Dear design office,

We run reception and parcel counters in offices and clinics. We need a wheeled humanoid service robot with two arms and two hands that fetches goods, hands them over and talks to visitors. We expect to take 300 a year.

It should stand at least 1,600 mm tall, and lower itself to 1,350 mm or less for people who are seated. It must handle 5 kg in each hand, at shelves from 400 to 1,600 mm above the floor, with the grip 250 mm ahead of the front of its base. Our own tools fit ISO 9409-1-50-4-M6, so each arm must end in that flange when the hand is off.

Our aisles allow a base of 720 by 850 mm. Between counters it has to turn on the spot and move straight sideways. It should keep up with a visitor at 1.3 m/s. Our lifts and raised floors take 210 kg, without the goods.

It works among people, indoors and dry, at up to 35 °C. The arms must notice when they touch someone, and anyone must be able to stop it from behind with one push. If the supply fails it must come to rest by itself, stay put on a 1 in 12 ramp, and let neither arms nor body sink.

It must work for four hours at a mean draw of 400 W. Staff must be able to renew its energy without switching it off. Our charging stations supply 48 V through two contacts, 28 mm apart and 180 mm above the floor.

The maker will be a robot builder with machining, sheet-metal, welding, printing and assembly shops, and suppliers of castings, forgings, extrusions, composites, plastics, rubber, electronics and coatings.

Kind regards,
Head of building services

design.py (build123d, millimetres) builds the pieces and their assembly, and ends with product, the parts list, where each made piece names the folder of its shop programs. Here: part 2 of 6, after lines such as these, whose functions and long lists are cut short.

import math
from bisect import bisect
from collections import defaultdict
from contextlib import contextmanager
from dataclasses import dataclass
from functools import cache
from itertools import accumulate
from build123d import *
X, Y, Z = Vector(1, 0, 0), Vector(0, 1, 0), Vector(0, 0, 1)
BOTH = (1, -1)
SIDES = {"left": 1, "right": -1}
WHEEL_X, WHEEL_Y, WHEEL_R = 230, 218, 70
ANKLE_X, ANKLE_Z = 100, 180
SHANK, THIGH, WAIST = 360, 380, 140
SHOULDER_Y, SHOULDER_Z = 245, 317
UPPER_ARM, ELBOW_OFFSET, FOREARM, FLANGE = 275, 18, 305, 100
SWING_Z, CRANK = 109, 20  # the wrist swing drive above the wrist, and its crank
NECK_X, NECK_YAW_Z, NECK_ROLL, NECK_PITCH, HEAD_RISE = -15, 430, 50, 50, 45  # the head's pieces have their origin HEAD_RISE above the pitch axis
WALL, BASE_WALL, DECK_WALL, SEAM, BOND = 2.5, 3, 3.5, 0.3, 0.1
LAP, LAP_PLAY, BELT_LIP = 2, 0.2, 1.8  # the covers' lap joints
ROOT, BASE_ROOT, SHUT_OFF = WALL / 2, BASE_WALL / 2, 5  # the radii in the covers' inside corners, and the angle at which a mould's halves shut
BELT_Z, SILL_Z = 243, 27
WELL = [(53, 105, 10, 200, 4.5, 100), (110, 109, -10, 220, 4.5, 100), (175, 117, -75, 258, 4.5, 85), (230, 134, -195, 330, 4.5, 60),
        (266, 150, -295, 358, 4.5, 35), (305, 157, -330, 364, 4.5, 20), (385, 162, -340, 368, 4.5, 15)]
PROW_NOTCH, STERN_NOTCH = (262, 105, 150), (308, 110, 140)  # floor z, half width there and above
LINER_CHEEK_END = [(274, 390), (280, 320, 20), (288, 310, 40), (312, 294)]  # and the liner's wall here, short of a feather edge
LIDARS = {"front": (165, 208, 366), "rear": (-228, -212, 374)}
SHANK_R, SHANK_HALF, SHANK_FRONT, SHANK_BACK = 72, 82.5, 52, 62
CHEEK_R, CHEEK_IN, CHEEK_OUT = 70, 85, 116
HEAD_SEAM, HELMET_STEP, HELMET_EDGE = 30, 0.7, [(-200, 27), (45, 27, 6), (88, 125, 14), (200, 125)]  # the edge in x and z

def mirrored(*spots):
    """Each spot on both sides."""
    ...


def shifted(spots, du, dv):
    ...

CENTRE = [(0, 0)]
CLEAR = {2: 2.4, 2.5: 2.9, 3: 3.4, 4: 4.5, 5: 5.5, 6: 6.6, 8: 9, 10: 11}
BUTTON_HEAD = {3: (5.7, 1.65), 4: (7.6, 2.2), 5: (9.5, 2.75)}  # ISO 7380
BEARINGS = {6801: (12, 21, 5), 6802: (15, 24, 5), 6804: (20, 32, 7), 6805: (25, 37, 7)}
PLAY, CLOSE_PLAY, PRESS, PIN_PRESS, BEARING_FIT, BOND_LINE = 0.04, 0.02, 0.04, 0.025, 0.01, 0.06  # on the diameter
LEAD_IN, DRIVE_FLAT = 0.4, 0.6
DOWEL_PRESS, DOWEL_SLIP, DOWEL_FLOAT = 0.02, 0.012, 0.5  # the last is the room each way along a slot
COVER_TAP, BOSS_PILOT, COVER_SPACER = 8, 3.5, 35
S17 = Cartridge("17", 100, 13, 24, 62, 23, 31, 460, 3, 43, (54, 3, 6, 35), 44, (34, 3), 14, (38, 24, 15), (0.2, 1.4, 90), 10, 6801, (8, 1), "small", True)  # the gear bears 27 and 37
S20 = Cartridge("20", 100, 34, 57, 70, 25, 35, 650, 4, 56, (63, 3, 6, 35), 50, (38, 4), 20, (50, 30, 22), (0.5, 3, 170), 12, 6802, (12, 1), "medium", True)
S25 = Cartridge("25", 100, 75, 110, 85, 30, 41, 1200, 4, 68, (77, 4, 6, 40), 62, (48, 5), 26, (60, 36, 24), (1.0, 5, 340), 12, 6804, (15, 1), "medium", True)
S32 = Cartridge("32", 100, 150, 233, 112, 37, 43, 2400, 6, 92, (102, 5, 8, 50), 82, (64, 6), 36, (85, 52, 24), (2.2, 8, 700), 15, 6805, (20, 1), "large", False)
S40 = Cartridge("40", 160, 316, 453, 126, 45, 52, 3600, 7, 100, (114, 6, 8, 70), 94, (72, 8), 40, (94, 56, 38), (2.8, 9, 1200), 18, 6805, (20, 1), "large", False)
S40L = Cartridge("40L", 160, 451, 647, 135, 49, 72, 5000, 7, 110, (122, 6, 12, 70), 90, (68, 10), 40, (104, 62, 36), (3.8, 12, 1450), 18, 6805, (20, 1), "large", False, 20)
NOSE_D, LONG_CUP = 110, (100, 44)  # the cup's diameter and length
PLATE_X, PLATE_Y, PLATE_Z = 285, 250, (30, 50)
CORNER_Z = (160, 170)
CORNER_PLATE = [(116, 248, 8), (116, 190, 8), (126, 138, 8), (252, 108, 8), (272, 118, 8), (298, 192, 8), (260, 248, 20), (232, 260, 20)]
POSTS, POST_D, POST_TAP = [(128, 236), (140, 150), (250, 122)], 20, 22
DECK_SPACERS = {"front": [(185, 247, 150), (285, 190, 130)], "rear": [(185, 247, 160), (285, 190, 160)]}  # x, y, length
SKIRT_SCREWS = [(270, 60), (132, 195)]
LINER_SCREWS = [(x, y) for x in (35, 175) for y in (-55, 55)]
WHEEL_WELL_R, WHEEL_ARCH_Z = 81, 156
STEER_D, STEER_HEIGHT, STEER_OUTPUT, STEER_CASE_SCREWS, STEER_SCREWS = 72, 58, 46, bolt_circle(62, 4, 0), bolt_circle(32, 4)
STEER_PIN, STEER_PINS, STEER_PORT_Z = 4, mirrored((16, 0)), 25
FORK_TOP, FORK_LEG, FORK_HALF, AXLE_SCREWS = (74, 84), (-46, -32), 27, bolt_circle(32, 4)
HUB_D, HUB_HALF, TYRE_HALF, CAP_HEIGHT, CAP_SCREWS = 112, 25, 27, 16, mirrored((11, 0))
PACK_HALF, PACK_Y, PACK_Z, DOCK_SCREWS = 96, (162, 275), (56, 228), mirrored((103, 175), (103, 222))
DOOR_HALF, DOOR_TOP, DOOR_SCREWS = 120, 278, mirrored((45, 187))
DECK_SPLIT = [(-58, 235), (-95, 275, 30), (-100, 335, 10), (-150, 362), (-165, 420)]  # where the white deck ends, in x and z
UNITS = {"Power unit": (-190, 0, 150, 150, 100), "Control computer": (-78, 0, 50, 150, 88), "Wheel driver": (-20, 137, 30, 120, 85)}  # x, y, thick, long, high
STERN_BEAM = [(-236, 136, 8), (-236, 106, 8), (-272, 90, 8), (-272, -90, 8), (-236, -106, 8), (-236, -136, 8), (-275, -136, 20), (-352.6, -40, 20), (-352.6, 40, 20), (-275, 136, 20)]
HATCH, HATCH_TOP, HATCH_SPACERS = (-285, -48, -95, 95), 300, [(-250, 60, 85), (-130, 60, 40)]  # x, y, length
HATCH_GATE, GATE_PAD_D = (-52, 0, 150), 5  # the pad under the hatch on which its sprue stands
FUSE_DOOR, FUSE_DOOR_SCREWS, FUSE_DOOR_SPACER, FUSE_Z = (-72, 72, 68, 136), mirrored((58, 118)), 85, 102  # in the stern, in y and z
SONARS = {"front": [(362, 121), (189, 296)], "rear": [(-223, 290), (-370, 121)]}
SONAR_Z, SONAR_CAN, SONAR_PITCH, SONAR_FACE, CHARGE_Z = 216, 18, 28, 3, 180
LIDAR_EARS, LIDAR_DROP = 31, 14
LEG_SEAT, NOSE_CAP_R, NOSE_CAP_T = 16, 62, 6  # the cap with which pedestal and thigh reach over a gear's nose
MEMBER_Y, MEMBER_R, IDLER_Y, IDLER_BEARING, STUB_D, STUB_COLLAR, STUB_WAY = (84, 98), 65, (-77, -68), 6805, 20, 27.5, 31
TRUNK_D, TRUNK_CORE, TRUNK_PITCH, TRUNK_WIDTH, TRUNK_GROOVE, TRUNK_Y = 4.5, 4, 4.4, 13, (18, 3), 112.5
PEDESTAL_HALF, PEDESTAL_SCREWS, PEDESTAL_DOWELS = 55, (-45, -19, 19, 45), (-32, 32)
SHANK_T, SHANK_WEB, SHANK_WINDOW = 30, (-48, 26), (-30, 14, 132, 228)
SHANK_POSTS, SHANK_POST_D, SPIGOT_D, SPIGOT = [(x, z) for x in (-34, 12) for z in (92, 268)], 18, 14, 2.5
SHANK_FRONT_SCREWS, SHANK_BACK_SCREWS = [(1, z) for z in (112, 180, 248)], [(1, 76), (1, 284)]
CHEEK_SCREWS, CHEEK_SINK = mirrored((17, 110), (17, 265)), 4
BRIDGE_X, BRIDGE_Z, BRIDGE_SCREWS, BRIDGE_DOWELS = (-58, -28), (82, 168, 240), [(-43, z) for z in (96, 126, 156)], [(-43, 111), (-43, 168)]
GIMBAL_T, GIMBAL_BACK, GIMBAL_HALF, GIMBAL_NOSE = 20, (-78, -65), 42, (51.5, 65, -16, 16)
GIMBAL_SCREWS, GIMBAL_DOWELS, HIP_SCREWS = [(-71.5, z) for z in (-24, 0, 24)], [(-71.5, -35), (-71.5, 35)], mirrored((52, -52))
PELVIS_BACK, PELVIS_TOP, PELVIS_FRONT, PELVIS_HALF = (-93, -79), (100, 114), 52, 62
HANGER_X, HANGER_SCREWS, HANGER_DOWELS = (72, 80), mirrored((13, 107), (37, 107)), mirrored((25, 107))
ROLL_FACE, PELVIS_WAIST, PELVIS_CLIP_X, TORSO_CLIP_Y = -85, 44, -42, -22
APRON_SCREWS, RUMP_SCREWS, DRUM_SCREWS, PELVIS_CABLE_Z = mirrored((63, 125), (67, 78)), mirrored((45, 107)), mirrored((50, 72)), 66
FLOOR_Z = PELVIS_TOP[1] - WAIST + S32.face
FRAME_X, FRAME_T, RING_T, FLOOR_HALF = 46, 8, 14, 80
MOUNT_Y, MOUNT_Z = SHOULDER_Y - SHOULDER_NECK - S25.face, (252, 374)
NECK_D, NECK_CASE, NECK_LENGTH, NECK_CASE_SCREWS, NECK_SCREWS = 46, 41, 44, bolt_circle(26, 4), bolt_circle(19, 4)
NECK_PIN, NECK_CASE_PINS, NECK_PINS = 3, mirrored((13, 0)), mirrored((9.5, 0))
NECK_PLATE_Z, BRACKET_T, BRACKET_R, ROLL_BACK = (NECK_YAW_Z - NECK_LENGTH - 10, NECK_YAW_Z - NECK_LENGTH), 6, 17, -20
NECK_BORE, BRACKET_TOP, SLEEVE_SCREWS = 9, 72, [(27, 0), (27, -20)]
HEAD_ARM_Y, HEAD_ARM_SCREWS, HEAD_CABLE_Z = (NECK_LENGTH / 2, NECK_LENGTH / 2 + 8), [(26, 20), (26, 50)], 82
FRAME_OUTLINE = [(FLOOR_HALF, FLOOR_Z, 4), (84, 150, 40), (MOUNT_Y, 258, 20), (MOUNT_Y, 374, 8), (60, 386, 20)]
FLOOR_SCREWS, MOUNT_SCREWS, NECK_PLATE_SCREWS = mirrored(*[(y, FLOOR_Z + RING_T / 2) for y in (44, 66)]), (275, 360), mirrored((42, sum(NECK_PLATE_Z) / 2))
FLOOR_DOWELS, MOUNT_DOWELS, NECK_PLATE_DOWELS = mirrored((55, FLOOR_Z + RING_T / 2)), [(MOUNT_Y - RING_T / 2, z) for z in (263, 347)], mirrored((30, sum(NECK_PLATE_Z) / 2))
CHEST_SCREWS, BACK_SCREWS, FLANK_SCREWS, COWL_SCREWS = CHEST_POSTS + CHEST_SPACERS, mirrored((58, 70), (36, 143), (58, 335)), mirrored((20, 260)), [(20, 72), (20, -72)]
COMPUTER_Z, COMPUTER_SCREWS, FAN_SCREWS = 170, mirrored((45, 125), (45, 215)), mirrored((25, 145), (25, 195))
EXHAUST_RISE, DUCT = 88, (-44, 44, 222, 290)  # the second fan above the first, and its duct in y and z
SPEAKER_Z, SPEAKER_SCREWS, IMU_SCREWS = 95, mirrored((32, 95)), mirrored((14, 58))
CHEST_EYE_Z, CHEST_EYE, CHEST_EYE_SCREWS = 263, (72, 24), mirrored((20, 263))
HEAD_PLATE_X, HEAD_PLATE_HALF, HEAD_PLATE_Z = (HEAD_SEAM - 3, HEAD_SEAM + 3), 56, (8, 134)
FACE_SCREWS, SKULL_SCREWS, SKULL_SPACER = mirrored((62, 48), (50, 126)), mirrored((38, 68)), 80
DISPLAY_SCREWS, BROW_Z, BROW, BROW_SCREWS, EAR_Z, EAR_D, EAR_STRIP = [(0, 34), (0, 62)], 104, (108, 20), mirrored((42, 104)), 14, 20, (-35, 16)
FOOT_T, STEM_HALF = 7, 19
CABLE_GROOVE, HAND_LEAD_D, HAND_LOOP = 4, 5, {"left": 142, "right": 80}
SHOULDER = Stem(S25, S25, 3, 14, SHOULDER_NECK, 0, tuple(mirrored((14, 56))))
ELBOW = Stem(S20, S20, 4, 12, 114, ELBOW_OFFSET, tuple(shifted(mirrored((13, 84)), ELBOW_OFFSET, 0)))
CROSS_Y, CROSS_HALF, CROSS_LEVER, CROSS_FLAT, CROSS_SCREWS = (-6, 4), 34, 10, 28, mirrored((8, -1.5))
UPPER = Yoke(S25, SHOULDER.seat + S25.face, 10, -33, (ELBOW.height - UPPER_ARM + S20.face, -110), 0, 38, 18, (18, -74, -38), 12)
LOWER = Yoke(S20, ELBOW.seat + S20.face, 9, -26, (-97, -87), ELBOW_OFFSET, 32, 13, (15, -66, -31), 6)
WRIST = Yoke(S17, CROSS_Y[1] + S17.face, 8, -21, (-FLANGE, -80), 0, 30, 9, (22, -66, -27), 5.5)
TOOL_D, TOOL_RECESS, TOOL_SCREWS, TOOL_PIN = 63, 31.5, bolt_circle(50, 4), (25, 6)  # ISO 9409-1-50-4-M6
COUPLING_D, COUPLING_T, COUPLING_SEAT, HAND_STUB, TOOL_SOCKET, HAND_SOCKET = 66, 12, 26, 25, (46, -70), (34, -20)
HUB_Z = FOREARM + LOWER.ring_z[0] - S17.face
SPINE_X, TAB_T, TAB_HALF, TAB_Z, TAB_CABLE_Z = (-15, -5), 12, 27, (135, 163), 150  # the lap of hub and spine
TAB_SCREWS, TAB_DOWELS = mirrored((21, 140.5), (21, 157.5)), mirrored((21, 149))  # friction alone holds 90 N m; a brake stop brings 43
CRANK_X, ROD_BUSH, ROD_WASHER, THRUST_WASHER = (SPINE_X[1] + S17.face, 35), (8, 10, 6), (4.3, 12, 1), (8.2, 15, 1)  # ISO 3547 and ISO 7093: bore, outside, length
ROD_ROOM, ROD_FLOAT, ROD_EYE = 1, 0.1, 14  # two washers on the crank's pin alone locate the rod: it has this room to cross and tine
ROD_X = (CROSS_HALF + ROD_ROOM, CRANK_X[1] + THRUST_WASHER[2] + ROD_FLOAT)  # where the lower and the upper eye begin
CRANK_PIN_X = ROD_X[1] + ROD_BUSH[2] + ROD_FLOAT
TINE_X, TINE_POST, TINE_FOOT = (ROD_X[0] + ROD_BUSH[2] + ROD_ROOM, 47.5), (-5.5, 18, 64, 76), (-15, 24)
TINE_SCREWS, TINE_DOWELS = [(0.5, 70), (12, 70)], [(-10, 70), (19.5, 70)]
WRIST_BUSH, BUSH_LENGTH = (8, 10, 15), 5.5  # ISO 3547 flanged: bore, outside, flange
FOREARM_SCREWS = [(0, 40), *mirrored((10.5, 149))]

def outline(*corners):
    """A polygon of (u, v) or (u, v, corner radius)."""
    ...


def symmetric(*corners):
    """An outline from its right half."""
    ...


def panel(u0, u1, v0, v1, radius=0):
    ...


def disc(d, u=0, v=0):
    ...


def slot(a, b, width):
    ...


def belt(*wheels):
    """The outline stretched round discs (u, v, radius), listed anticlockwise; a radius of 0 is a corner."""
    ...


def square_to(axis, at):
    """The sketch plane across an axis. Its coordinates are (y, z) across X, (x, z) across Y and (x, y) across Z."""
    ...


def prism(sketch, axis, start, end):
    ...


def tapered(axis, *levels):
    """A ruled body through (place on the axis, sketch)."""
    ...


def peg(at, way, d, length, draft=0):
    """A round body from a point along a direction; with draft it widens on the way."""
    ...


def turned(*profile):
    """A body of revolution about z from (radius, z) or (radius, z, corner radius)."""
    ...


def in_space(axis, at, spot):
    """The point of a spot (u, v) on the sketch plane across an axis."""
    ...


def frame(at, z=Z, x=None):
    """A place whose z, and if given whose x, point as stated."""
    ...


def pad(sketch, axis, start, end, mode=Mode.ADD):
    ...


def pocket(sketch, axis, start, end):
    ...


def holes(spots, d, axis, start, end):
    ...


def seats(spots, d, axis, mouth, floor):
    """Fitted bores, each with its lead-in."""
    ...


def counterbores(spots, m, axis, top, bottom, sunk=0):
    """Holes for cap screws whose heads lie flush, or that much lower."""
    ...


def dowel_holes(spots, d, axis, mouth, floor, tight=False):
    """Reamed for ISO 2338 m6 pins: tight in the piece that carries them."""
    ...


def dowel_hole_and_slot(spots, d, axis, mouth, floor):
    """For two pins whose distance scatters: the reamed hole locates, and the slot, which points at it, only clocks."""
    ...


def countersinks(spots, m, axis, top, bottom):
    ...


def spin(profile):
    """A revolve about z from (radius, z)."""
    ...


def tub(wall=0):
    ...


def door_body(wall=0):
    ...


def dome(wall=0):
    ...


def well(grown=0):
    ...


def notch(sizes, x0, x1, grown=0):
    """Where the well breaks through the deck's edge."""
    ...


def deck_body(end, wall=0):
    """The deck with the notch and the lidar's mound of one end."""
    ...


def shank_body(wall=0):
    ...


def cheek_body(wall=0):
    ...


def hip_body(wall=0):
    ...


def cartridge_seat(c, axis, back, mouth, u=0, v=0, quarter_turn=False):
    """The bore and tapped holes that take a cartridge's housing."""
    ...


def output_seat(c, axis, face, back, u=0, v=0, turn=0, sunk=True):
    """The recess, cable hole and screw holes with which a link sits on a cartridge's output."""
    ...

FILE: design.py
@cache
def make_corner_plate():
    thick = CORNER_Z[1] - CORNER_Z[0]
    with BuildPart() as part:
        pad(outline(*CORNER_PLATE), Z, -thick / 2, thick / 2)
        holes([(WHEEL_X, WHEEL_Y)], STEER_OUTPUT + 4, Z, -thick, thick)
        holes(shifted(STEER_CASE_SCREWS, WHEEL_X, WHEEL_Y), CLEAR[4], Z, -thick, thick)
        holes(POSTS, CLEAR[8], Z, -thick, thick)
        holes([spacer[:2] for spacer in DECK_SPACERS["front"]], CLEAR[5], Z, -thick, thick)
    return part.part


def stern_posts():
    x, y = POSTS[-1]
    return [(-x, k * y) for k in BOTH]


@cache
def make_stern_beam():
    """Ties the rear wheel towers, and takes the charger's push from the contacts' insulating carrier."""
    low, high = CORNER_Z[1], 2 * CORNER_Z[1] - CORNER_Z[0]
    with BuildPart() as part:
        pad(outline(*STERN_BEAM), Z, low, high)
        holes(stern_posts(), CLEAR[8], Z, low, high)
    return part.part


@cache
def make_post():
    length = CORNER_Z[0] - PLATE_Z[1]
    with BuildPart() as part:
        pad(disc(POST_D), Z, 0, length)
        chamfer(part.edges().filter_by(GeomType.CIRCLE), LEAD_IN)
        holes(CENTRE, 8, Z, 0, POST_TAP)
        holes(CENTRE, 8, Z, length, length - POST_TAP)
    return part.part


@cache
def make_wheel_fork():
    with BuildPart() as part:
        pad(belt((0, 0, FORK_HALF), (-FORK_HALF, FORK_LEG[0], 0), (FORK_HALF, FORK_LEG[0], 0)), Z, *FORK_TOP)
        pad(belt((0, 0, FORK_HALF), (FORK_HALF, FORK_TOP[0], 0), (-FORK_HALF, FORK_TOP[0], 0)), Y, *FORK_LEG)
        counterbores(STEER_SCREWS, 5, Z, *FORK_TOP)
        dowel_holes(STEER_PINS, STEER_PIN, Z, *FORK_TOP[::-1])
        counterbores(AXLE_SCREWS, 5, Y, *FORK_LEG)
        holes(CENTRE, 14, Y, *FORK_LEG)
        pocket(slot((0, 0), (0, FORK_LEG[0] - 5), 10), Z, FORK_TOP[1], FORK_TOP[1] - 8)  # cable way
    return part.part


# ================================================================ leg
def drive_boss(c, z):
    face = LEG_SEAT + c.face
    if c.nose:
        pad(disc(2 * NOSE_CAP_R, 0, z), Y, MEMBER_Y[0], face + NOSE_CAP_T)
        holes([(0, z)], NOSE_D + 2, Y, MEMBER_Y[0], face)
        output_seat(c, Y, face, face + NOSE_CAP_T, 0, z, sunk=False)
    else:
        pad(disc(c.output_d, 0, z), Y, face, MEMBER_Y[0])
        output_seat(c, Y, face, MEMBER_Y[1], 0, z)


def idler_seat(z):
    """The outer ring floats in it: the drive's crossed rollers alone locate the joint."""
    _, race, width = BEARINGS[IDLER_BEARING]
    seats([(0, z)], race + CLOSE_PLAY, Y, -MEMBER_Y[0], -MEMBER_Y[0] - width - 0.5)
    holes([(0, z)], race - 3, Y, -MEMBER_Y[0], -MEMBER_Y[1])


@cache
def make_pedestal(side):
    k, foot = SIDES[side], PLATE_Z[1] - ANKLE_Z
    with BuildPart() as part:
        pad(belt((0, 0, NOSE_CAP_R), (-PEDESTAL_HALF, foot, 0), (PEDESTAL_HALF, foot, 0)), Y, k * MEMBER_Y[0], k * MEMBER_Y[1])
        holes([(x, k * sum(MEMBER_Y) / 2) for x in PEDESTAL_SCREWS], 8, Z, foot, foot + POST_TAP)
        dowel_hole_and_slot([(x, k * sum(MEMBER_Y) / 2) for x in PEDESTAL_DOWELS], 6, Z, foot, foot + 7)
        if side == "left":
            drive_boss(S40L, 0)
            pocket(slot((0, -NOSE_CAP_R - 12), (0, foot - 10), TRUNK_GROOVE[0]), Y, MEMBER_Y[1], MEMBER_Y[1] - 8)
        else:
            idler_seat(0)
    return part.part


@cache
def make_shank_frame():
    y0, y1 = LEG_SEAT - SHANK_T, LEG_SEAT
    with BuildPart() as part:
        with BuildSketch(square_to(Y, y1)) as side:
            with Locations((0, 0), (0, SHANK)):
                Circle(S40L.gear_d / 2 + 1)
            add(panel(*SHANK_WEB, 0, SHANK))
            fillet([v for v in side.vertices() if 1 < v.Y < SHANK - 1], 25)
        extrude(amount=SHANK_T)
        for z in (0, SHANK):
            cartridge_seat(S40L, Y, y0, y1, 0, z)
        pocket(panel(*SHANK_WINDOW, 12), Y, y0, y1)
        holes(SHANK_POSTS, 8, Y, y0, y1)
        seats(SHANK_POSTS, SPIGOT_D, Y, y0, y0 + SPIGOT + 0.5)
        holes(SHANK_BACK_SCREWS, 4, X, SHANK_WEB[0], SHANK_WEB[0] + 12)
        holes(SHANK_FRONT_SCREWS, 11, X, SHANK_WEB[0], SHANK_WINDOW[1])  # for the driver
        holes(SHANK_FRONT_SCREWS, CLEAR[4], X, SHANK_WINDOW[1], SHANK_WEB[1])
    return part.part


@cache
def make_shank_idler():
    (back, low), (_, high), (front, _), _ = SHANK_POSTS
    with BuildPart() as part:
        pad(belt((0, 0, 22), (front, low, 14), (front, high, 14), (0, SHANK, 22), (back, high, 14), (back, low, 14)), Y, *IDLER_Y)
        pocket(panel(*SHANK_WINDOW, 12), Y, *IDLER_Y)
        seats([(0, 0), (0, SHANK)], STUB_D, Y, *IDLER_Y)
        countersinks(SHANK_POSTS, 8, Y, *IDLER_Y)
        seats(SHANK_POSTS, SPIGOT_D, Y, IDLER_Y[1], IDLER_Y[1] - SPIGOT - 0.5)
    return part.part


def post_spigot(k):
    """From the tip to the shoulder, at the post's upper end if k is 1."""
    r, z = (SPIGOT_D - CLOSE_PLAY) / 2, (LEG_SEAT - SHANK_T - IDLER_Y[1]) * (k > 0)
    return [(r - LEAD_IN, z + k * SPIGOT), (r, z + k * (SPIGOT - LEAD_IN)), (r, z), (SHANK_POST_D / 2, z)]


@cache
def make_shank_post():
    low, high = post_spigot(-1), post_spigot(1)
    with BuildPart() as part:
        spin([(CLEAR[8] / 2, low[0][1]), *low, *high[::-1], (CLEAR[8] / 2, high[0][1])])
    return part.part


def pin_outside(foot_d, foot, collar_d, collar, bearing):
    """A pin with a pressed foot below z = 0, a collar, and a journal for a bearing."""
    r, journal, top = foot_d / 2, (BEARINGS[bearing][0] + BEARING_FIT) / 2, collar + BEARINGS[bearing][2]
    return [(r - LEAD_IN, -foot), (r, LEAD_IN - foot), (r, 0), (collar_d / 2, 0), (collar_d / 2, collar), (journal, collar), (journal, top - LEAD_IN), (journal - LEAD_IN, top)]


IDLER_STUB = pin_outside(STUB_D + PRESS, IDLER_Y[1] - IDLER_Y[0], STUB_COLLAR, MEMBER_Y[0] + IDLER_Y[0], IDLER_BEARING)


@cache
def make_idler_stub():
    with BuildPart() as part:
        spin([(0, IDLER_STUB[0][1]), *IDLER_STUB, (0, IDLER_STUB[-1][1])])
    return part.part


@cache
def make_thigh_member(side):
    k = SIDES[side]
    inner, outer = k * MEMBER_Y[0], k * MEMBER_Y[1]
    with BuildPart() as part:
        pad(slot((0, 0), (0, THIGH), 2 * MEMBER_R), Y, inner, outer)
        pocket(panel(27, 55, 60, THIGH - 60, 10), Y, outer, outer - k * 9)
        pocket(panel(-55, -27, 175, THIGH - 60, 10), Y, outer, outer - k * 9)
        counterbores(BRIDGE_SCREWS, 6, Y, outer, inner)
        dowel_holes(BRIDGE_DOWELS, 6, Y, inner, outer)
        holes(CHEEK_SCREWS, CLEAR[4], Y, inner, outer)
        holes(CHEEK_SCREWS, 9.5, Y, inner, inner + k * CHEEK_SINK)
        for c, z in ((S40L, 0), (S40, THIGH)):
            drive_boss(c, z) if side == "left" else idler_seat(z)
        if side == "left":
            pocket(slot((0, NOSE_CAP_R + 12), (0, THIGH), TRUNK_GROOVE[0]), Y, outer, outer - TRUNK_GROOVE[1])
    return part.part


@cache
def make_thigh_bridge():
    low, saddle, top = BRIDGE_Z
    with BuildPart() as part:
        pad(symmetric((MEMBER_Y[0], low), (MEMBER_Y[0], top), (76, top, 3), (70, saddle, 25)), X, *BRIDGE_X)
        for k in BOTH:
            holes(BRIDGE_SCREWS, 6, Y, k * MEMBER_Y[0], k * (MEMBER_Y[0] - 17))
            dowel_holes(BRIDGE_DOWELS, 6, Y, k * MEMBER_Y[0], k * (MEMBER_Y[0] - 11), tight=True)
    return part.part

@cache
def make_hip_gimbal():
    y0, y1 = LEG_SEAT - GIMBAL_T, LEG_SEAT
    (x, z), r, (journal, _, width) = HIP_SCREWS[0], S40.gear_d / 2 + 1, BEARINGS[IDLER_BEARING]
    with BuildPart() as part:
        with BuildSketch(square_to(Y, y1)) as side:
            add(belt((0, 0, r), (-x, z, 7), (0, 0, r), (x, z, 7)))
            add(panel(GIMBAL_BACK[0], 0, -GIMBAL_HALF, GIMBAL_HALF))
            add(belt((0, 0, r), (GIMBAL_NOSE[1], GIMBAL_NOSE[2], 0), (GIMBAL_NOSE[1], GIMBAL_NOSE[3], 0)))
            fillet([v for v in side.vertices() if math.isclose(abs(v.Y), GIMBAL_HALF) and v.X > GIMBAL_BACK[1]], 5.1)
        extrude(amount=GIMBAL_T)
        pad(panel(*GIMBAL_NOSE), Y, -y1, y0)
        pad(disc(STUB_COLLAR), X, GIMBAL_NOSE[1], HANGER_X[0] - 0.5)
        pad(disc(journal - CLOSE_PLAY), X, GIMBAL_NOSE[1], HANGER_X[0] + width)  # the waist roll's front journal, which floats in its bearing: 13 MPa at peak torque
        chamfer(part.faces().sort_by(Axis.X)[-1].edges(), LEAD_IN)
        pad(panel(IDLER_Y[1], GIMBAL_HALF, -GIMBAL_HALF, GIMBAL_HALF), X, *GIMBAL_BACK)
        pad(disc(S32.output_d), X, ROLL_FACE, GIMBAL_BACK[0])
        cartridge_seat(S40, Y, y0, y1)
        output_seat(S32, X, ROLL_FACE, GIMBAL_BACK[1])
        pocket(slot((0, 0), (-14, 0), 14), X, ROLL_FACE, GIMBAL_BACK[1])  # lets the trunk past the ring
        holes(GIMBAL_SCREWS, 6, Y, IDLER_Y[1], IDLER_Y[1] + 21)
        dowel_holes(GIMBAL_DOWELS, 6, Y, IDLER_Y[1], IDLER_Y[1] + 11, tight=True)
        holes(HIP_SCREWS, 3, Y, y0, y0 + COVER_TAP)
        holes(HIP_SCREWS, 3, Y, y1, y1 - COVER_TAP)
    return part.part


@cache
def make_hip_idler():
    with BuildPart() as part:
        pad(belt((0, 0, 22), (GIMBAL_BACK[0] + 4, GIMBAL_HALF - 4, 4), (GIMBAL_BACK[0] + 4, 4 - GIMBAL_HALF, 4)), Y, *IDLER_Y)
        seats(CENTRE, STUB_D, Y, *IDLER_Y)
        counterbores(GIMBAL_SCREWS, 6, Y, *IDLER_Y)
        dowel_holes(GIMBAL_DOWELS, 6, Y, *IDLER_Y[::-1])
    return part.part


@cache
def make_pelvis_frame():
    (back, inner), (under, top), front = PELVIS_BACK, PELVIS_TOP, PELVIS_FRONT
    with BuildPart() as part:
        pad(outline((back, 0), (inner, 0), (inner, under, 20), (front, under), (front, top), (back, top)), Y, -PELVIS_HALF, PELVIS_HALF)
        pad(disc(2 * PELVIS_HALF), X, back, inner)
        for k in BOTH:
            pocket(panel(-42, 42, k * PELVIS_WAIST, k * 2 * PELVIS_HALF, 12), Z, under, top)  # clears the thigh when the waist rolls
        holes(CENTRE, S32.output_d + 4, X, back, inner)
        seats(CENTRE, S32.gear_d + PLAY, X, back, ROLL_FACE - S32.face + S32.front)
        holes(S32.ring_spots, S32.ring_screws[1], X, back, inner)
        holes([(0, PELVIS_CABLE_Z)], 16, X, back, inner)
        output_seat(S32, Z, top, under)
        holes(HANGER_SCREWS, 6, X, front, front - 16)
        dowel_holes(HANGER_DOWELS, 6, X, front, front - 11, tight=True)
        holes(RUMP_SCREWS, 4, X, back, back + 12)
        holes(DRUM_SCREWS, 4, X, back, inner)
    return part.part


@cache
def make_pelvis_hanger():
    """Carries the waist roll's front bearing, so that the pitch torque is a pair of forces 180 apart and no tilt on the drive's rollers."""
    _, race, width = BEARINGS[IDLER_BEARING]
    with BuildPart() as part:
        pad(symmetric((26, -26, 24), (30, 70, 12), (72, 72, 5), (72, 100, 20), (68, 131, 5), (56, 131, 5), (52, PELVIS_TOP[1], 7)), X, *HANGER_X)
        seats(CENTRE, race - BEARING_FIT, X, HANGER_X[0], HANGER_X[0] + width)
        holes(CENTRE, race - 3, X, *HANGER_X)  # leaves a shoulder ahead of the outer ring
        pad(panel(-PELVIS_WAIST, PELVIS_WAIST, *PELVIS_TOP), X, PELVIS_FRONT, HANGER_X[0])
        holes(HANGER_SCREWS, CLEAR[6], X, PELVIS_FRONT, HANGER_X[1])
        dowel_holes(HANGER_DOWELS, 6, X, PELVIS_FRONT, PELVIS_FRONT + 8)
        holes(APRON_SCREWS, CLEAR[4], X, *HANGER_X)
    return part.part


# ================================================================ torso, neck and head frames
FRAME_SCREWS = FLOOR_SCREWS + mirrored(*[(MOUNT_Y - RING_T / 2, z) for z in MOUNT_SCREWS]) + NECK_PLATE_SCREWS
FRAME_DOWELS = FLOOR_DOWELS + mirrored(*MOUNT_DOWELS) + NECK_PLATE_DOWELS
BACK_DOWELS = [FLOOR_DOWELS[0], NECK_PLATE_DOWELS[0]]  # the front plate squares the frame; the back plate has one pin in a hole and one in a slot


def edge_threads(spots, dowels):
    """Tapped holes for the front and back plates, and a hole and a slot for the front one's dowels."""
    for k in BOTH:
        holes(spots, 5, X, k * FRAME_X, k * (FRAME_X - 16))
    dowel_hole_and_slot(dowels, 5, X, FRAME_X, FRAME_X - 7)


@cache
def make_torso_floor():
    with BuildPart() as part:
        with BuildSketch(square_to(Z, FLOOR_Z)) as plan:
            add(panel(-FRAME_X, FRAME_X, -FLOOR_HALF, FLOOR_HALF, 4))
            Circle(S32.gear_d / 2 + 1)
            fillet([v for v in plan.vertices() if 1 < abs(v.Y) < FRAME_X], 8.5)
        extrude(amount=RING_T)
        cartridge_seat(S32, Z, FLOOR_Z + RING_T, FLOOR_Z)
        holes(IMU_SCREWS, 3, Z, FLOOR_Z + RING_T, FLOOR_Z + RING_T - COVER_TAP)
        edge_threads(FLOOR_SCREWS, FLOOR_DOWELS)
        dowel_holes(BACK_DOWELS[:1], 5, X, -FRAME_X, 7 - FRAME_X)
    return part.part


@cache
def make_shoulder_mount():
    with BuildPart() as part:
        pad(panel(-FRAME_X, FRAME_X, *MOUNT_Z, 4), Y, MOUNT_Y - RING_T, MOUNT_Y)
        cartridge_seat(S25, Y, MOUNT_Y - RING_T, MOUNT_Y, 0, SHOULDER_Z)
        holes(FLANK_SCREWS, 3, Y, MOUNT_Y, MOUNT_Y - COVER_TAP)
        edge_threads([(MOUNT_Y - RING_T / 2, z) for z in MOUNT_SCREWS], MOUNT_DOWELS)
        dowel_hole_and_slot(MOUNT_DOWELS, 5, X, -FRAME_X, 7 - FRAME_X)  # this edge is the front one at the right shoulder
    return part.part


@cache
def make_neck_plate():
    y = BACK_DOWELS[1][0]
    with BuildPart() as part:
        pad(panel(-FRAME_X, FRAME_X, -FLOOR_HALF, FLOOR_HALF, 4), Z, *NECK_PLATE_Z)
        holes([(NECK_X, 0)], 10, Z, *NECK_PLATE_Z)
        holes(shifted(NECK_CASE_SCREWS, NECK_X, 0), CLEAR[3], Z, *NECK_PLATE_Z)
        holes(shifted(NECK_CASE_PINS, NECK_X, 0), NECK_PIN + CLOSE_PLAY, Z, *NECK_PLATE_Z)
        holes(COWL_SCREWS, 3, Z, *NECK_PLATE_Z)
        edge_threads(NECK_PLATE_SCREWS, NECK_PLATE_DOWELS)
        pocket(slot((-FRAME_X - 5, y), (7 - FRAME_X, y), 5 + CLOSE_PLAY), Z, *NECK_PLATE_Z)
    return part.part


def torso_plate(arch, fan_rise, dowels):
    """What front and back plate share, drawn flat: x across the robot, y up. The arch stands over the waist's drive."""
    pad(symmetric(*FRAME_OUTLINE), Z, 0, FRAME_T)
    pocket(panel(-37, 37, 0, arch, 12), Z, 0, FRAME_T)
    pocket(panel(-42, 42, 298, 360, 15), Z, 0, FRAME_T)
    holes(FRAME_SCREWS, CLEAR[5], Z, 0, FRAME_T)
    holes(dowels, 5 - DOWEL_PRESS, Z, 0, FRAME_T)
    holes([(0, COMPUTER_Z + fan_rise)], 54, Z, 0, FRAME_T)
    holes(shifted(FAN_SCREWS, 0, fan_rise), CLEAR[4], Z, 0, FRAME_T)


@cache
def make_front_plate():
    with BuildPart() as part:
        torso_plate(84, 0, FRAME_DOWELS)
        holes(CHEST_SCREWS + SPEAKER_SCREWS + CHEST_EYE_SCREWS, CLEAR[4], Z, 0, FRAME_T)
    return part.part


@cache
def make_back_plate():
    with BuildPart() as part:
        torso_plate(105, EXHAUST_RISE, BACK_DOWELS)
        holes(CHEST_SCREWS, 11, Z, 0, FRAME_T)  # for the driver
        holes(COMPUTER_SCREWS, CLEAR[4], Z, 0, FRAME_T)
        holes(BACK_SCREWS, 4, Z, 0, FRAME_T)
    return part.part


def neck_seat(spots, axis, start, end, u=0, v=0):
    holes(shifted(spots, u, v), CLEAR[3], axis, start, end)
    holes(shifted(NECK_PINS if spots is NECK_SCREWS else NECK_CASE_PINS, u, v), NECK_PIN + CLOSE_PLAY, axis, start, end)
    holes([(u, v)], NECK_BORE, axis, start, end)


@cache
def make_lower_neck_bracket():
    back = ROLL_BACK - BRACKET_T
    with BuildPart() as part:
        pad(belt((0, 0, BRACKET_R), (back, BRACKET_R, 0), (back, -BRACKET_R, 0)), Z, 0, BRACKET_T)
        pad(belt((0, NECK_ROLL, BRACKET_R), (-BRACKET_R, 0, 0), (BRACKET_R, 0, 0)), X, back, ROLL_BACK)
        neck_seat(NECK_SCREWS, Z, 0, BRACKET_T)
        neck_seat(NECK_CASE_SCREWS, X, back, ROLL_BACK, 0, NECK_ROLL)
    return part.part


@cache
def make_upper_neck_bracket():
    face, side = ROLL_BACK + NECK_LENGTH, -NECK_LENGTH / 2
    with BuildPart() as part:
        pad(outline((15, -15, 14), (15, 14, 20), (5, BRACKET_TOP), (side - BRACKET_T, BRACKET_TOP), (side - BRACKET_T, 42), (-15, 42, 6.5), (-15, -15, 14)), X, face, face + BRACKET_T)
        pad(belt((0, NECK_PITCH, BRACKET_R), (face, 42, 0), (face, BRACKET_TOP, 0)), Y, side - BRACKET_T, side)
        holes(SLEEVE_SCREWS, 3, Z, BRACKET_TOP, BRACKET_TOP - COVER_TAP)
        neck_seat(NECK_SCREWS, X, face, face + BRACKET_T)
        neck_seat(NECK_CASE_SCREWS, Y, side - BRACKET_T, side, 0, NECK_PITCH)
    return part.part


@cache
def make_head_arm():
    front, low = HEAD_PLATE_X[0], HEAD_RISE + HEAD_PLATE_Z[0]
    with BuildPart() as part:
        pad(outline((14, -14, 12), (14, low - 8, 10), (front, low + 4), (front, low + 50), (8, low + 50, 4), (-14, 40, 20), (-14, -14, 12)), Y, *HEAD_ARM_Y)
        neck_seat(NECK_SCREWS, Y, *HEAD_ARM_Y)
        holes(shifted(HEAD_ARM_SCREWS, 0, HEAD_RISE), 4, X, front, front - 10)
    return part.part


@cache
def make_head_frame():
    with BuildPart() as part:
        pad(symmetric((HEAD_PLATE_HALF, HEAD_PLATE_Z[0], 2), (HEAD_PLATE_HALF, 28, 7), (69, 44, 7), (HEAD_PLATE_HALF, HEAD_PLATE_Z[1], 5)), X, *HEAD_PLATE_X)
        holes(HEAD_ARM_SCREWS + FACE_SCREWS + DISPLAY_SCREWS + BROW_SCREWS, CLEAR[4], X, *HEAD_PLATE_X)
        holes(SKULL_SCREWS, 4, X, *HEAD_PLATE_X)
        holes([(0, HEAD_CABLE_Z)], 16, X, *HEAD_PLATE_X)
        for k in BOTH:
            holes([(HEAD_SEAM, EAR_Z)], 3, Y, k * HEAD_PLATE_HALF, k * (HEAD_PLATE_HALF - COVER_TAP))
    return part.part


# ================================================================ arm links: left and right arm share them all
def stem_link(s):
    x0, x1, under, left, right = s.seat - s.thick, s.seat, s.height - FOOT_T, s.offset - STEM_HALF, s.offset + STEM_HALF
    with BuildPart() as part:
        with BuildSketch(square_to(X, x0)) as side:
            Circle(s.holds.gear_d / 2 + 1)
            add(outline((-STEM_HALF, 0), (STEM_HALF + s.offset * 0.9, 0), (right, 20), (right, under, 3.2), (right + 3.4, under), (right + 3.4, s.height),
                        (left - 3.4, s.height), (left - 3.4, under), (left, under, 3.2), (left, 20)))
            fillet([v for v in side.vertices() if 25 < v.Y < under - 5], 11)
        extrude(amount=s.thick)
        pad(disc(s.on.output_d - 2, 0, s.offset), Z, under, s.height)
        cartridge_seat(s.holds, X, x0, x1)
        output_seat(s.on, Z, s.height, under, 0, s.offset, sunk=False)
        pocket(panel(s.offset - 8, s.offset + 8, under - 22, under, 3.5), X, x0, x1)  # cable way
        holes([(0, s.offset)], s.on.tube[0] - 2, Z, under, under - 5)
        holes(s.cover_screws, 3, X, x0, x1)
    return part.part


@cache
def make_shoulder_link():
    return stem_link(SHOULDER)


@cache
def make_elbow_link():
    return stem_link(ELBOW)


def yoke(y, rim):
    """Cheek, strap and ring, with the cable's way and the covers' threads."""
    r, outer, (inner, turn, meet), top = y.on.output_d / 2, y.face + y.thick, y.inside, y.ring_z[1]
    pad(outline((y.face, r + 1), (outer, r + 1), (outer, y.knee), (y.flat, top + 4, 12), (y.flat, top), (inner, top), (inner, turn), (y.face, meet, 12)), Y, -60, 60)
    low, high = y.offset - y.strap_half, y.offset + y.strap_half
    strap = (belt((0, 0, r), (low, top + 12, 0), (high, top + 12, 0)) + panel(low, high, top, top + 12)).face()
    if y.offset:  # blends the bend of an offset strap
        strap = strap.fillet_2d(30, strap.vertices().sort_by_distance((low, top + 12))[:1])
    pad(strap, X, 0, outer, Mode.INTERSECT)
    pad(rim, Z, *y.ring_z)
    output_seat(y.on, X, y.face, outer)
    pocket(slot((0, 0), (0, y.knee - 5), 7), X, outer, outer - CABLE_GROOVE)
    pocket(slot((0, y.knee - 4), (y.offset / 4, y.knee - 24), 7), X, outer, inner)
    for k in BOTH:
        holes(y.cover_screws, 3, X, k * y.flat, k * (y.flat - COVER_TAP))


def drive_yoke(y, holds):
    hoop = (0, y.offset, holds.gear_d / 2 + 1)
    low, high = y.offset - y.strap_half, y.offset + y.strap_half
    with BuildPart() as part:
        yoke(y, belt((y.flat, low, 0), (y.flat, high, 0), hoop, (-y.flat, high, 0), (-y.flat, low, 0), hoop))
        cartridge_seat(holds, Z, *y.ring_z[::-1], 0, y.offset)
        holes([(0, y.offset)], holds.barrel, Z, y.ring_z[1], 0)  # the bore runs on up the strap
    return part.part


@cache
def make_upper_arm_link():
    return drive_yoke(UPPER, S20)


@cache
def make_lower_arm_link():
    return drive_yoke(LOWER, S17)


@cache
def make_tool_flange():
    with BuildSketch() as rim:
        Circle(TOOL_D / 2)
        Rectangle(2 * WRIST.flat, TOOL_D + 2, mode=Mode.INTERSECT)
    with BuildPart() as part:
        yoke(WRIST, rim.sketch)
        pocket(slot((0, 0), (0, -2), 7), X, WRIST.face, WRIST.face + WRIST.thick)  # room for the cable's bend
        seats(CENTRE, TOOL_RECESS, Z, *WRIST.ring_z)
        holes(TOOL_SCREWS, 6, Z, -FLANGE, 14 - FLANGE)
        dowel_holes([(0, TOOL_PIN[0])], TOOL_PIN[1], Z, *WRIST.ring_z)
    return part.part


@cache
def make_hand_coupling():
    """Screwed to the tool flange from outside; two radial screws hold the hand's stub in it."""
    with BuildPart() as part:
        pad(disc(COUPLING_D), Z, -COUPLING_T, 0)
        pad(disc(TOOL_RECESS - PLAY), Z, 0, 3)
        seats(CENTRE, HAND_STUB, Z, -COUPLING_T, 3)
        counterbores(TOOL_SCREWS, 6, Z, -COUPLING_T, 0, 0.5)
        dowel_holes([(-TOOL_PIN[0], 0)], TOOL_PIN[1], Z, 0, -COUPLING_T, tight=True)
        for k in BOTH:
            counterbores([(0, -COUPLING_T / 2)], 4, Y, k * COUPLING_D / 2, 0, COUPLING_D / 2 - COUPLING_SEAT - 4)
    return part.part


@cache
def make_forearm_hub():
    x0, x1, under = SPINE_X[1], SPINE_X[1] + TAB_T, HUB_Z - FOOT_T
    with BuildPart() as part:
        pad(disc(2 * TAB_HALF + 3), Z, under, HUB_Z)
        pad(panel(-TAB_HALF, TAB_HALF, TAB_Z[0], under), X, x0, x1)
        holes([(0, SWING_Z)], S17.gear_d + 2, X, x0, x1)  # the tab straddles the swing drive
        output_seat(S17, Z, HUB_Z, under, sunk=False)
        pocket(panel(-4, 4, TAB_CABLE_Z, under, 3.5), X, x0, x1)  # cable way
        holes(CENTRE, S17.tube[0] - 2, Z, under, under - 9)
        holes(TAB_SCREWS, 5, X, x0, x1)
        dowel_holes(TAB_DOWELS, 5, X, x0, x1)
        holes(FOREARM_SCREWS[1:], 3, X, x0, x1)
    return part.part


@cache
def make_forearm_spine():
    hoop, (y, z) = (0, SWING_Z, S17.gear_d / 2 + 1), (TAB_HALF - 4, TAB_Z[1] - 4)
    with BuildPart() as part:
        pad(belt((-16, TINE_POST[2] + 2, 2), (TINE_FOOT[1] - 2, TINE_POST[2] + 2, 2), hoop, (y, z, 4), (-y, z, 4), hoop), X, *SPINE_X)
        cartridge_seat(S17, X, *SPINE_X, 0, SWING_Z)
        pocket(slot((0, TAB_CABLE_Z - 3), (0, HUB_Z), 8), X, *SPINE_X)
        holes(TAB_SCREWS + TINE_SCREWS, CLEAR[5], X, *SPINE_X)
        dowel_holes(TAB_DOWELS, 5, X, *SPINE_X[::-1], tight=True)
        dowel_holes(TINE_DOWELS, 4, X, *SPINE_X[::-1], tight=True)
        holes(FOREARM_SCREWS[1:], 3, X, *SPINE_X)
    return part.part


@cache
def make_wrist_tine(k):
    """One prong of the wrist's fork: k is 1 for the front one, -1 for the back one."""
    y0, y1, z0, z1 = TINE_POST
    inner, outer, root = k * TINE_X[0], k * TINE_X[1], SPINE_X[k > 0]
    with BuildPart() as part:
        pad(belt((0, 0, 11), (y1, z0, 0), (y1, z1, 0), (y0, z1, 0), (y0, z0, 0)), X, inner, outer)
        pad(panel(*TINE_POST), X, root, inner)
        pad(panel(*TINE_FOOT, z0, z1), X, root, CRANK_X[0] if k > 0 else inner)  # also keeps fingers from the crank
        dowel_holes(TINE_DOWELS, 4, X, root, root + k * 6)
        seats(CENTRE, WRIST_BUSH[1], X, inner, outer)
        holes(FOREARM_SCREWS[:1], 3, X, inner, outer)
        if k > 0:
            counterbores(TINE_SCREWS, 5, X, outer, root)
        else:
            holes(TINE_SCREWS, 5, X, root, root - 15)
    return part.part


def rod_pin(root, eye):
    """In one piece with its lever, and hard anodised. Peak torque at the end of the swing is 2260 N on it: under 200 MPa at its root, 47 in the bush."""
    pad(disc(ROD_BUSH[0] - CLOSE_PLAY, -CRANK, 0), X, root, eye + ROD_BUSH[2] + ROD_FLOAT)


@cache
def make_wrist_cross():
    collar = TINE_X[0] - 1.1
    with BuildPart() as part:
        pad(symmetric((14.5, -CROSS_FLAT), (CROSS_HALF, -8.5), (CROSS_HALF, 8.5), (14.5, CROSS_FLAT)), Y, *CROSS_Y)
        pad(belt((-CRANK, 0, 7), (CROSS_Y[0], -7, 0), (CROSS_Y[0], 7, 0)), X, CROSS_HALF - CROSS_LEVER, CROSS_HALF)
        cartridge_seat(S17, Y, CROSS_Y[0] - 3, CROSS_Y[1], quarter_turn=True)
        rod_pin(CROSS_HALF, ROD_X[0])
        for k in BOTH:
            pad(panel(-6, 6, -6, 6), X, k * (S17.gear_d / 2 + 0.5), k * CROSS_HALF)
            pad(disc(11), X, k * CROSS_HALF, k * collar)
            pad(disc(WRIST_BUSH[0] - CLOSE_PLAY), X, k * collar, k * (collar + BUSH_LENGTH))  # trunnion
            holes(CROSS_SCREWS, 3, Z, k * CROSS_FLAT, 0)
    return part.part


@cache
def make_crank():
    with BuildPart() as part:
        pad(belt((0, 0, S17.output_d / 2), (-CRANK, 0, THRUST_WASHER[1] / 2)), X, *CRANK_X)
        output_seat(S17, X, *CRANK_X, turn=90)
        rod_pin(CRANK_X[1], ROD_X[1])
        holes([(-CRANK, 0)], 4, X, CRANK_PIN_X, CRANK_X[0])  # for the washer that holds the rod on both pins
    return part.part


@cache
def make_wrist_rod():
    (low, high), eyes, wide = ROD_X, [(0, 0), (0, -SWING_Z)], ROD_BUSH[2]
    with BuildPart() as part:
        with BuildSketch(square_to(X, low)) as side:
            add(panel(-3, 3, -SWING_Z, 0))
            with Locations(eyes):
                Circle(ROD_EYE / 2)
            fillet([v for v in side.vertices() if 1 - SWING_Z < v.Y < -1], 8)
        extrude(amount=high + wide - low)
        pocket(panel(-10, 10, -38, 10), X, low, high)  # passes over the crank
        pocket(panel(-10, 10, -SWING_Z - 10, -12), X, high + wide, low + wide)  # and under the tine
        seats(eyes[:1], ROD_BUSH[1], X, high + wide, high)
        seats(eyes[1:], ROD_BUSH[1], X, low + wide, low)
    return part.part


# ================================================================ mouldings, cut from the skin
FAR = 900
EVERYWHERE = panel(-FAR, FAR, -FAR, FAR)


class Moulding:
    """A shell between a body and its room, on the pull's side of a parting plane across an axis."""

    def __init__(self, body, room, axis, way, parting, within=None):
        self.body, self.room, self.axis, self.way, self.parting, self.pull = body, room, axis, way, parting, axis * way
        self.within = within and prism(within, axis, parting - way, parting + way * FAR)  # the outline of an inlay
        self.trims = []  # cut away toward the parting
        self.windows = []  # cut away from outside
        self.openings = []  # cut away from inside, out to the skin: the mould shuts on the wall's own slope
        self.bosses = []
        self.ribs = []
        self.root = 0  # the radius between the bosses and the wall
        self.pins = []  # blind holes from inside
        self.lip = None

    def hollow(self):
        """The room, less what stands in it."""
        if not self.root:
            return self.room.cut(*self.ribs, *self.bosses) if self.bosses else self.room
        with BuildPart() as part:
            add(self.room, clean=False)
            add(self.bosses, clean=False, mode=Mode.SUBTRACT)
            feet = Compound(part.edges(Select.NEW))
            fillet([e for e in part.edges() if feet.distance_to(e @ 0.5) < 1e-3], self.root)
            if self.ribs:
                add(self.ribs, clean=False, mode=Mode.SUBTRACT)
        return part.part

    def slab(self, start, end, over=EVERYWHERE):
        return prism(over, self.axis, self.parting + self.way * start, self.parting + self.way * end)

    def beyond(self):
        return self.slab(0, -FAR).cut(self.lip) if self.lip else self.slab(0, -FAR)

    def lap(self, skin, tongue, over=EVERYWHERE, depth=WALL / 2):
        """The inner half of one cover's wall runs on past the seam, and seats in a rebate of the other."""
        if tongue:
            self.lip = skin(depth + LAP_PLAY / 2) & self.slab(1, BOND - 2 * SEAM - LAP, over)
        else:
            self.pins.append(skin(depth - LAP_PLAY / 2) & self.slab(-1, LAP, over))

    def window(self, sketch, floor):
        self.windows.append(prism(sketch, self.axis, floor, floor + self.way * FAR))

    def wells(self, spots, foot, m=3, twin=False):
        """Sunk seats for screws that go in from outside; they stand on the frame at foot. Twins share one boss."""
        wide, feet = BUTTON_HEAD[m][0] + 1.3, [in_space(self.axis, foot, spot) for spot in spots]
        if twin:
            self.bosses.append(tapered(self.axis, (foot, slot(*spots, wide + 3.4)), (foot + self.way * 30, slot(*spots, wide + 4.4))))
        else:
            self.bosses += [peg(at, self.pull, wide + 3.4, 110, 1) for at in feet]
        for at in feet:
            self.windows += [peg(at + self.pull * WALL, self.pull, wide, 120, 1), peg(at - self.pull, self.pull, CLEAR[m], WALL + 2)]

    def posts(self, spots, foot, pilot=BOSS_PILOT):
        """Bosses for thread-forming screws that go in from inside, cored down to the wall."""
        for at in [in_space(self.axis, foot, spot) for spot in spots]:
            reach = min(d for hit, _ in self.room.find_intersection_points(Axis(at, self.pull)) if (d := (hit - at).dot(self.pull)) > 0)
            self.bosses.append(peg(at, self.pull, pilot * 2.4, reach + 20, 0.8))
            self.pins.append(peg(at - self.pull, self.pull, pilot, math.floor(reach), -0.5))

    def webs(self, z, *edges):
        """Ribs across a sleeve's throat, from each of these y out to the wall: they screen the drive behind."""
        for y in edges:
            self.ribs.append(tapered(X, *[(self.way * x, panel(y - math.copysign(x, y) / 50, 4 * y, z - half, z + half)) for x, half in ((0, 0.6), (60, 1.15))]))


def moulded(form):
    with BuildPart() as part:
        add(form.body, clean=False)
        if form.within:
            add(form.within, clean=False, mode=Mode.INTERSECT)
        for trim in (form.beyond(), *form.trims, *form.openings):
            add(trim, clean=False, mode=Mode.SUBTRACT)
        add(form.hollow(), clean=False, mode=Mode.SUBTRACT)
        if form.windows + form.pins:
            add(form.windows + form.pins, clean=False, mode=Mode.SUBTRACT)
    return part.part


def grown(sketch, by):
    with BuildSketch() as larger:
        add(sketch)
        offset(amount=by, kind=Kind.INTERSECTION)
    return larger.sketch


def groove(sketch, width=1.2):
    """A seam line round an outline."""
    return grown(sketch, width) - sketch


# ---------------------------------------------------------------- base
ENDS = {"front": 1, "rear": -1}


@cache
def on_tub(x, y, z):
    """The place on the skirt that lies toward x, y at height z: its z points out, its x is level."""
    at, normal = max(tub().find_intersection_points(Axis((0, 0, z), (x, y, 0))), key=lambda hit: hit[0].dot(Vector(x, y, 0)))
    return frame(at, normal, Z.cross(normal))


def skirt_fittings(end):
    sonars = [("Sonar", on_tub(x, k * y, SONAR_Z)) for x, y in SONARS[end] for k in BOTH]
    return sonars + [("Charging contacts", on_tub(-1, 0, CHARGE_Z))] * (end == "rear")

def skirt_form(end):
    i = ENDS[end]
    form = Moulding(tub().fuse(prism(panel(-400, 400, -400, 400), Z, BELT_Z - SEAM / 2, BELT_Z + LAP + 0.5)), tub(BASE_WALL), Z, -1, BELT_Z - SEAM)
    edge = [(-i * FAR, FAR), (i * (DOOR_HALF + SEAM), FAR), (i * (DOOR_HALF + SEAM), 125), (i * 235, 125, 30)]  # along the doors, and round the sill's bay
    form.openings.append(prism(outline(*edge, *[(x, -y, *radius) for x, y, *radius in edge[::-1]]), Z, -50, 400))
    form.lap(tub, True, depth=BELT_LIP)
    form.bosses.append(prism(panel(-400, 400, -400, 400), Z, 0, PLATE_Z[0]))  # the sill under the frame
    form.root = BASE_ROOT
    for k in BOTH:
        axle = Vector(i * WHEEL_X, k * WHEEL_Y, WHEEL_ARCH_Z)
        form.bosses.append(peg(axle - Z * 2, -Z, 2 * (WHEEL_WELL_R + BASE_WALL - 2), 140, 1))
        form.windows.append(peg(axle, -Z, 2 * (WHEEL_WELL_R - 2), 200, 1))
        for x, y in SKIRT_SCREWS:
            form.window(disc(CLEAR[5] + 0.5, i * x, k * y), PLATE_Z[0] + 1)
    if end == "rear":  # the wall leans, so the core forms the lower edge of the fuse door's opening, and the cavity its upper one
        opening = prism(grown(panel(*FUSE_DOOR, 10), SEAM), X, -300, -400)
        shut = Plane((fuse_door_seat(), 0, FUSE_Z), z_dir=X.rotate(Axis.Y, -SHUT_OFF))
        form.openings.append(opening.split(shut, Keep.TOP))
        form.windows.append(opening.split(shut, Keep.BOTTOM).cut(form.room))
    return form


@cache
def make_skirt(end):
    with BuildPart() as part:
        add(moulded(skirt_form(end)), clean=False)
        add([place * peg((k * SONAR_PITCH / 2, 0, 2), -Z, SONAR_CAN, 10) for _, place in skirt_fittings(end) for k in BOTH], clean=False, mode=Mode.SUBTRACT)
    return part.part


def fuse_door_seat():
    x, _, thick, _, _ = UNITS["Power unit"]
    return x - thick / 2 - FUSE_DOOR_SPACER


def fuse_door_form():
    # Over the isolator and the fuses, low in the stern, where no pose of the leg covers it
    form = Moulding(tub(), tub(BASE_WALL), X, -1, -300)
    form.within = tapered(X, *[(x, grown(panel(*FUSE_DOOR, 10), by)) for x, by in ((-299, -0.9), (-420, 0.6))])
    form.wells(FUSE_DOOR_SCREWS, fuse_door_seat(), 4)
    return form


@cache
def make_fuse_door():
    return moulded(fuse_door_form())


def deck_part(end, gap):
    """All on that end's side of the split in the deck, and a gap more."""
    i = ENDS[end]
    return prism(outline(*[(x - i * gap, *rest) for x, *rest in DECK_SPLIT], (DECK_SPLIT[-1][0], FAR), (i * FAR, FAR), (i * FAR, DECK_SPLIT[0][1])), Y, -FAR, FAR)


def door_outline(gap):
    return symmetric((DOOR_HALF + gap, SILL_Z + 1), (DOOR_HALF + gap, DOOR_TOP + gap, 14))


def deck_light(k, width=7):
    return slot((-160, k * 196), (-138, k * 262), width)


def deck_form(end):
    i, (x, y, top) = ENDS[end], LIDARS[end]
    form = Moulding(deck_body(end), deck_body(end, DECK_WALL), Z, 1, BELT_Z + SEAM)
    form.windows.append(well(BASE_WALL + 0.5))
    form.openings.append(prism(door_outline(SEAM), Y, -FAR, FAR))
    form.lap(tub, False, depth=BELT_LIP)
    if end == "front":
        form.trims.append(deck_part("rear", SEAM))
    else:
        form.windows.append(deck_part("front", SEAM))
        for k in BOTH:
            form.window(grown(deck_light(k), BOND), 320)
    form.window(disc(47, x, y), top - DECK_WALL)
    form.window(groove(disc(62, x, y)), top - 0.8)
    form.posts([(x + k * LIDAR_EARS, y) for k in BOTH], top - LIDAR_DROP, 2.3)
    for u, v, length in DECK_SPACERS[end]:
        form.posts([(i * u, k * v) for k in BOTH], CORNER_Z[1] + length)
    return form


@cache
def make_deck(end):
    return moulded(deck_form(end))


def deck_light_form(side):
    return Moulding(dome(), dome(BASE_WALL), Z, 1, 320, deck_light(SIDES[side]))


@cache
def make_deck_light(side):
    return moulded(deck_light_form(side))


def liner_form():
    deck = dome().fuse(prism(panel(-375, 375, -250, 250), Z, -100, BELT_Z + 5)).cut(notch(PROW_NOTCH, 150, 400), notch(STERN_NOTCH, -400, -150))
    body, room = (well(wall).fillet(BASE_ROOT + wall, well(wall).faces().sort_by(Axis.Z)[0].edges()) for wall in (BASE_WALL, 0))
    form = Moulding(body, room, Z, -1, 375)
    form.trims.append(prism(panel(-500, 500, -400, 400), Z, BELT_Z + 10, 500).cut(deck))
    form.trims.append(prism(outline(*LINER_CHEEK_END, (FAR, LINER_CHEEK_END[-1][1]), (FAR, LINER_CHEEK_END[0][1])), Y, -FAR, FAR))
    floor = WELL[0][0]
    for k in BOTH:
        form.window(panel(ANKLE_X - PEDESTAL_HALF - 1, ANKLE_X + PEDESTAL_HALF + 1, k * (MEMBER_Y[0] - 1), k * (MEMBER_Y[1] + 1), 1), floor + 1)
    form.windows.append(peg((ANKLE_X, MEMBER_Y[1] + 5, floor + 16), -Z, 20, 100, SHUT_OFF))  # the trunk's way out
    form.openings.append(prism(grown(panel(*HATCH, 20), SEAM), Z, 0, HATCH_TOP))
    for spot in LINER_SCREWS:
        form.window(disc(CLEAR[5] + 0.5, *spot), floor + 1)
    return form


@cache
def make_well_liner():
    return moulded(liner_form())


def hatch_seats():
    """The top of each spacer on the power unit, and its length."""
    return [(Vector(x, k * y, PLATE_Z[1] + UNITS["Power unit"][4] + length), length) for x, y, length in HATCH_SPACERS for k in BOTH]


def hatch_form():
    # Lifts out of the well's rear slope, over the control computer's service socket
    feet = [at for at, _ in hatch_seats()]
    form = Moulding(well(BASE_WALL).fuse(peg(HATCH_GATE, Z, GATE_PAD_D, 10, 3), *[peg(at, Z, 13, 40, 1) for at in feet]), well(), Z, -1, HATCH_TOP, panel(*HATCH, 20))
    form.pins += [peg(at + Z * BASE_WALL, Z, 9, 40, 1) for at in feet]
    form.windows += [peg(at - Z, Z, CLEAR[4], BASE_WALL + 1) for at in feet]
    return form


@cache
def make_service_hatch():
    return moulded(hatch_form())


def door_cap_zone():
    """Above the belt and ahead of the deck's split."""
    (x0, _), (x1, z1, _) = DECK_SPLIT[:2]
    return outline((x0 - 7, BELT_Z, 60), (FAR, BELT_Z), (FAR, z1 + 10), (x1 - 1, z1 + 10), (x1 + 6, z1 - 6))


def door_form(side):
    k, floor = SIDES[side], PACK_Y[1]

    def grip(wall):
        cup = tapered(Y, (k * (floor + BASE_WALL - wall), panel(-68 - wall, 68 + wall, 171 - wall, 203 + wall, 5 + wall)), (k * 330, panel(-73 - wall, 73 + wall, 166 - wall, 208 + wall, 7 + wall)))
        return cup if wall else cup.fillet(BASE_ROOT, cup.faces().sort_by(Axis((0, 0, 0), Y * k))[0].edges())

    form = Moulding(door_body(), door_body(WALL), Y, k, k * 255, door_outline(-SEAM) - grown(door_cap_zone(), BOND / 2))
    form.bosses.append(grip(BASE_WALL).cut(tapered(Y, (k * 270, panel(-47, 47, 201, 230)), (k * 335, panel(-45, 45, 203, 230)))))  # open above, for the fingers to hook in
    form.root = ROOT
    form.windows += [grip(0), prism(groove(panel(-71, 71, 212, 233, 5)), Y, k * 300, k * 330).cut(door_body(0.8))]
    for spot in DOOR_SCREWS:
        form.window(disc(CLEAR[4], *spot), k * (floor - 1))
    return form


@cache
def make_door(side):
    return moulded(door_form(side))


def door_cap_form(side):
    return Moulding(door_body(), door_body(WALL), Y, SIDES[side], SIDES[side] * 290, door_outline(-SEAM) & door_cap_zone())


@cache
def make_door_cap(side):
    return moulded(door_cap_form(side))


def kick_plate_form(side):
    shape = outline((96, 32, 2), (-39, 147, 20), (-117, 147, 5), (-105, 32, 5))
    return Moulding(door_body(-1.9), door_body(-BOND), Y, SIDES[side], SIDES[side] * 255, shape)


@cache
def make_kick_plate(side):
    return moulded(kick_plate_form(side))


def hub_cap_form():
    def dish(wall):
        return turned((0, -1 - wall), (HUB_D / 2 - 0.5 - wall, -1 - wall), (HUB_D / 2 - 3 - wall, CAP_HEIGHT - wall, 6 - wall), (0, CAP_HEIGHT - wall))

    form = Moulding(dish(0), dish(WALL), Z, 1, 0)
    form.wells(CAP_SCREWS, 0)
    return form


@cache
def make_hub_cap():
    return moulded(hub_cap_form())


@cache
def make_hub_badge():
    with BuildPart() as part:
        pad(slot((-16, 0), (16, 0), 20), Z, 0, 2)
    return part.part


# ---------------------------------------------------------------- leg and pelvis
def shank_cover_form(k):
    form = Moulding(shank_body(), shank_body(WALL), X, k, k * SEAM)
    form.lap(shank_body, k > 0)
    for z in (0, SHANK):
        form.trims += [prism(disc(NOSE_D + 3, 0, z), Y, 60, 200), prism(disc(STUB_WAY, 0, z), Y, -60, -200)]
    if k > 0:
        form.posts(SHANK_FRONT_SCREWS, SHANK_WEB[1])
        for y in range(-36, 37, 6):
            form.window(slot((y, 112), (y, 255), 2.5), SHANK_FRONT - 12.8)  # ribbing
    else:
        form.wells(SHANK_BACK_SCREWS, SHANK_WEB[0], 4)
    return form


@cache
def make_shank_cover(k):
    return moulded(shank_cover_form(k))


def cheek_form():
    form = Moulding(cheek_body(), cheek_body(WALL), Y, 1, CHEEK_IN)
    form.posts(CHEEK_SCREWS, MEMBER_Y[1])
    form.window(groove(slot((0, THIGH - 64), (0, THIGH), 84)), CHEEK_OUT - 0.8)
    return form


@cache
def make_thigh_cheek():
    return moulded(cheek_form())


def hip_cover_form(side):
    k = SIDES[side]
    form = Moulding(hip_body(), hip_body(WALL), Y, k, k * SEAM)
    edge = GIMBAL_HALF + 1 if k > 0 else IDLER_Y[0] - 1
    form.lap(hip_body, k > 0)
    form.trims.append(prism(disc(STUB_WAY), X, GIMBAL_NOSE[0], FAR))
    form.trims.append(tapered(Y, (-k * (LAP + 1), panel(-200, -45, -GIMBAL_HALF - 5, GIMBAL_HALF + 5)), (edge, panel(-200, -45, -GIMBAL_HALF - 1, GIMBAL_HALF + 1))))
    form.window(disc(S40.output_d + 3 if k > 0 else BEARINGS[IDLER_BEARING][1] + 2), k * 70)
    form.wells(HIP_SCREWS, LEG_SEAT if k > 0 else LEG_SEAT - GIMBAL_T)
    return form


@cache
def make_hip_cover(side):
    return moulded(hip_cover_form(side))
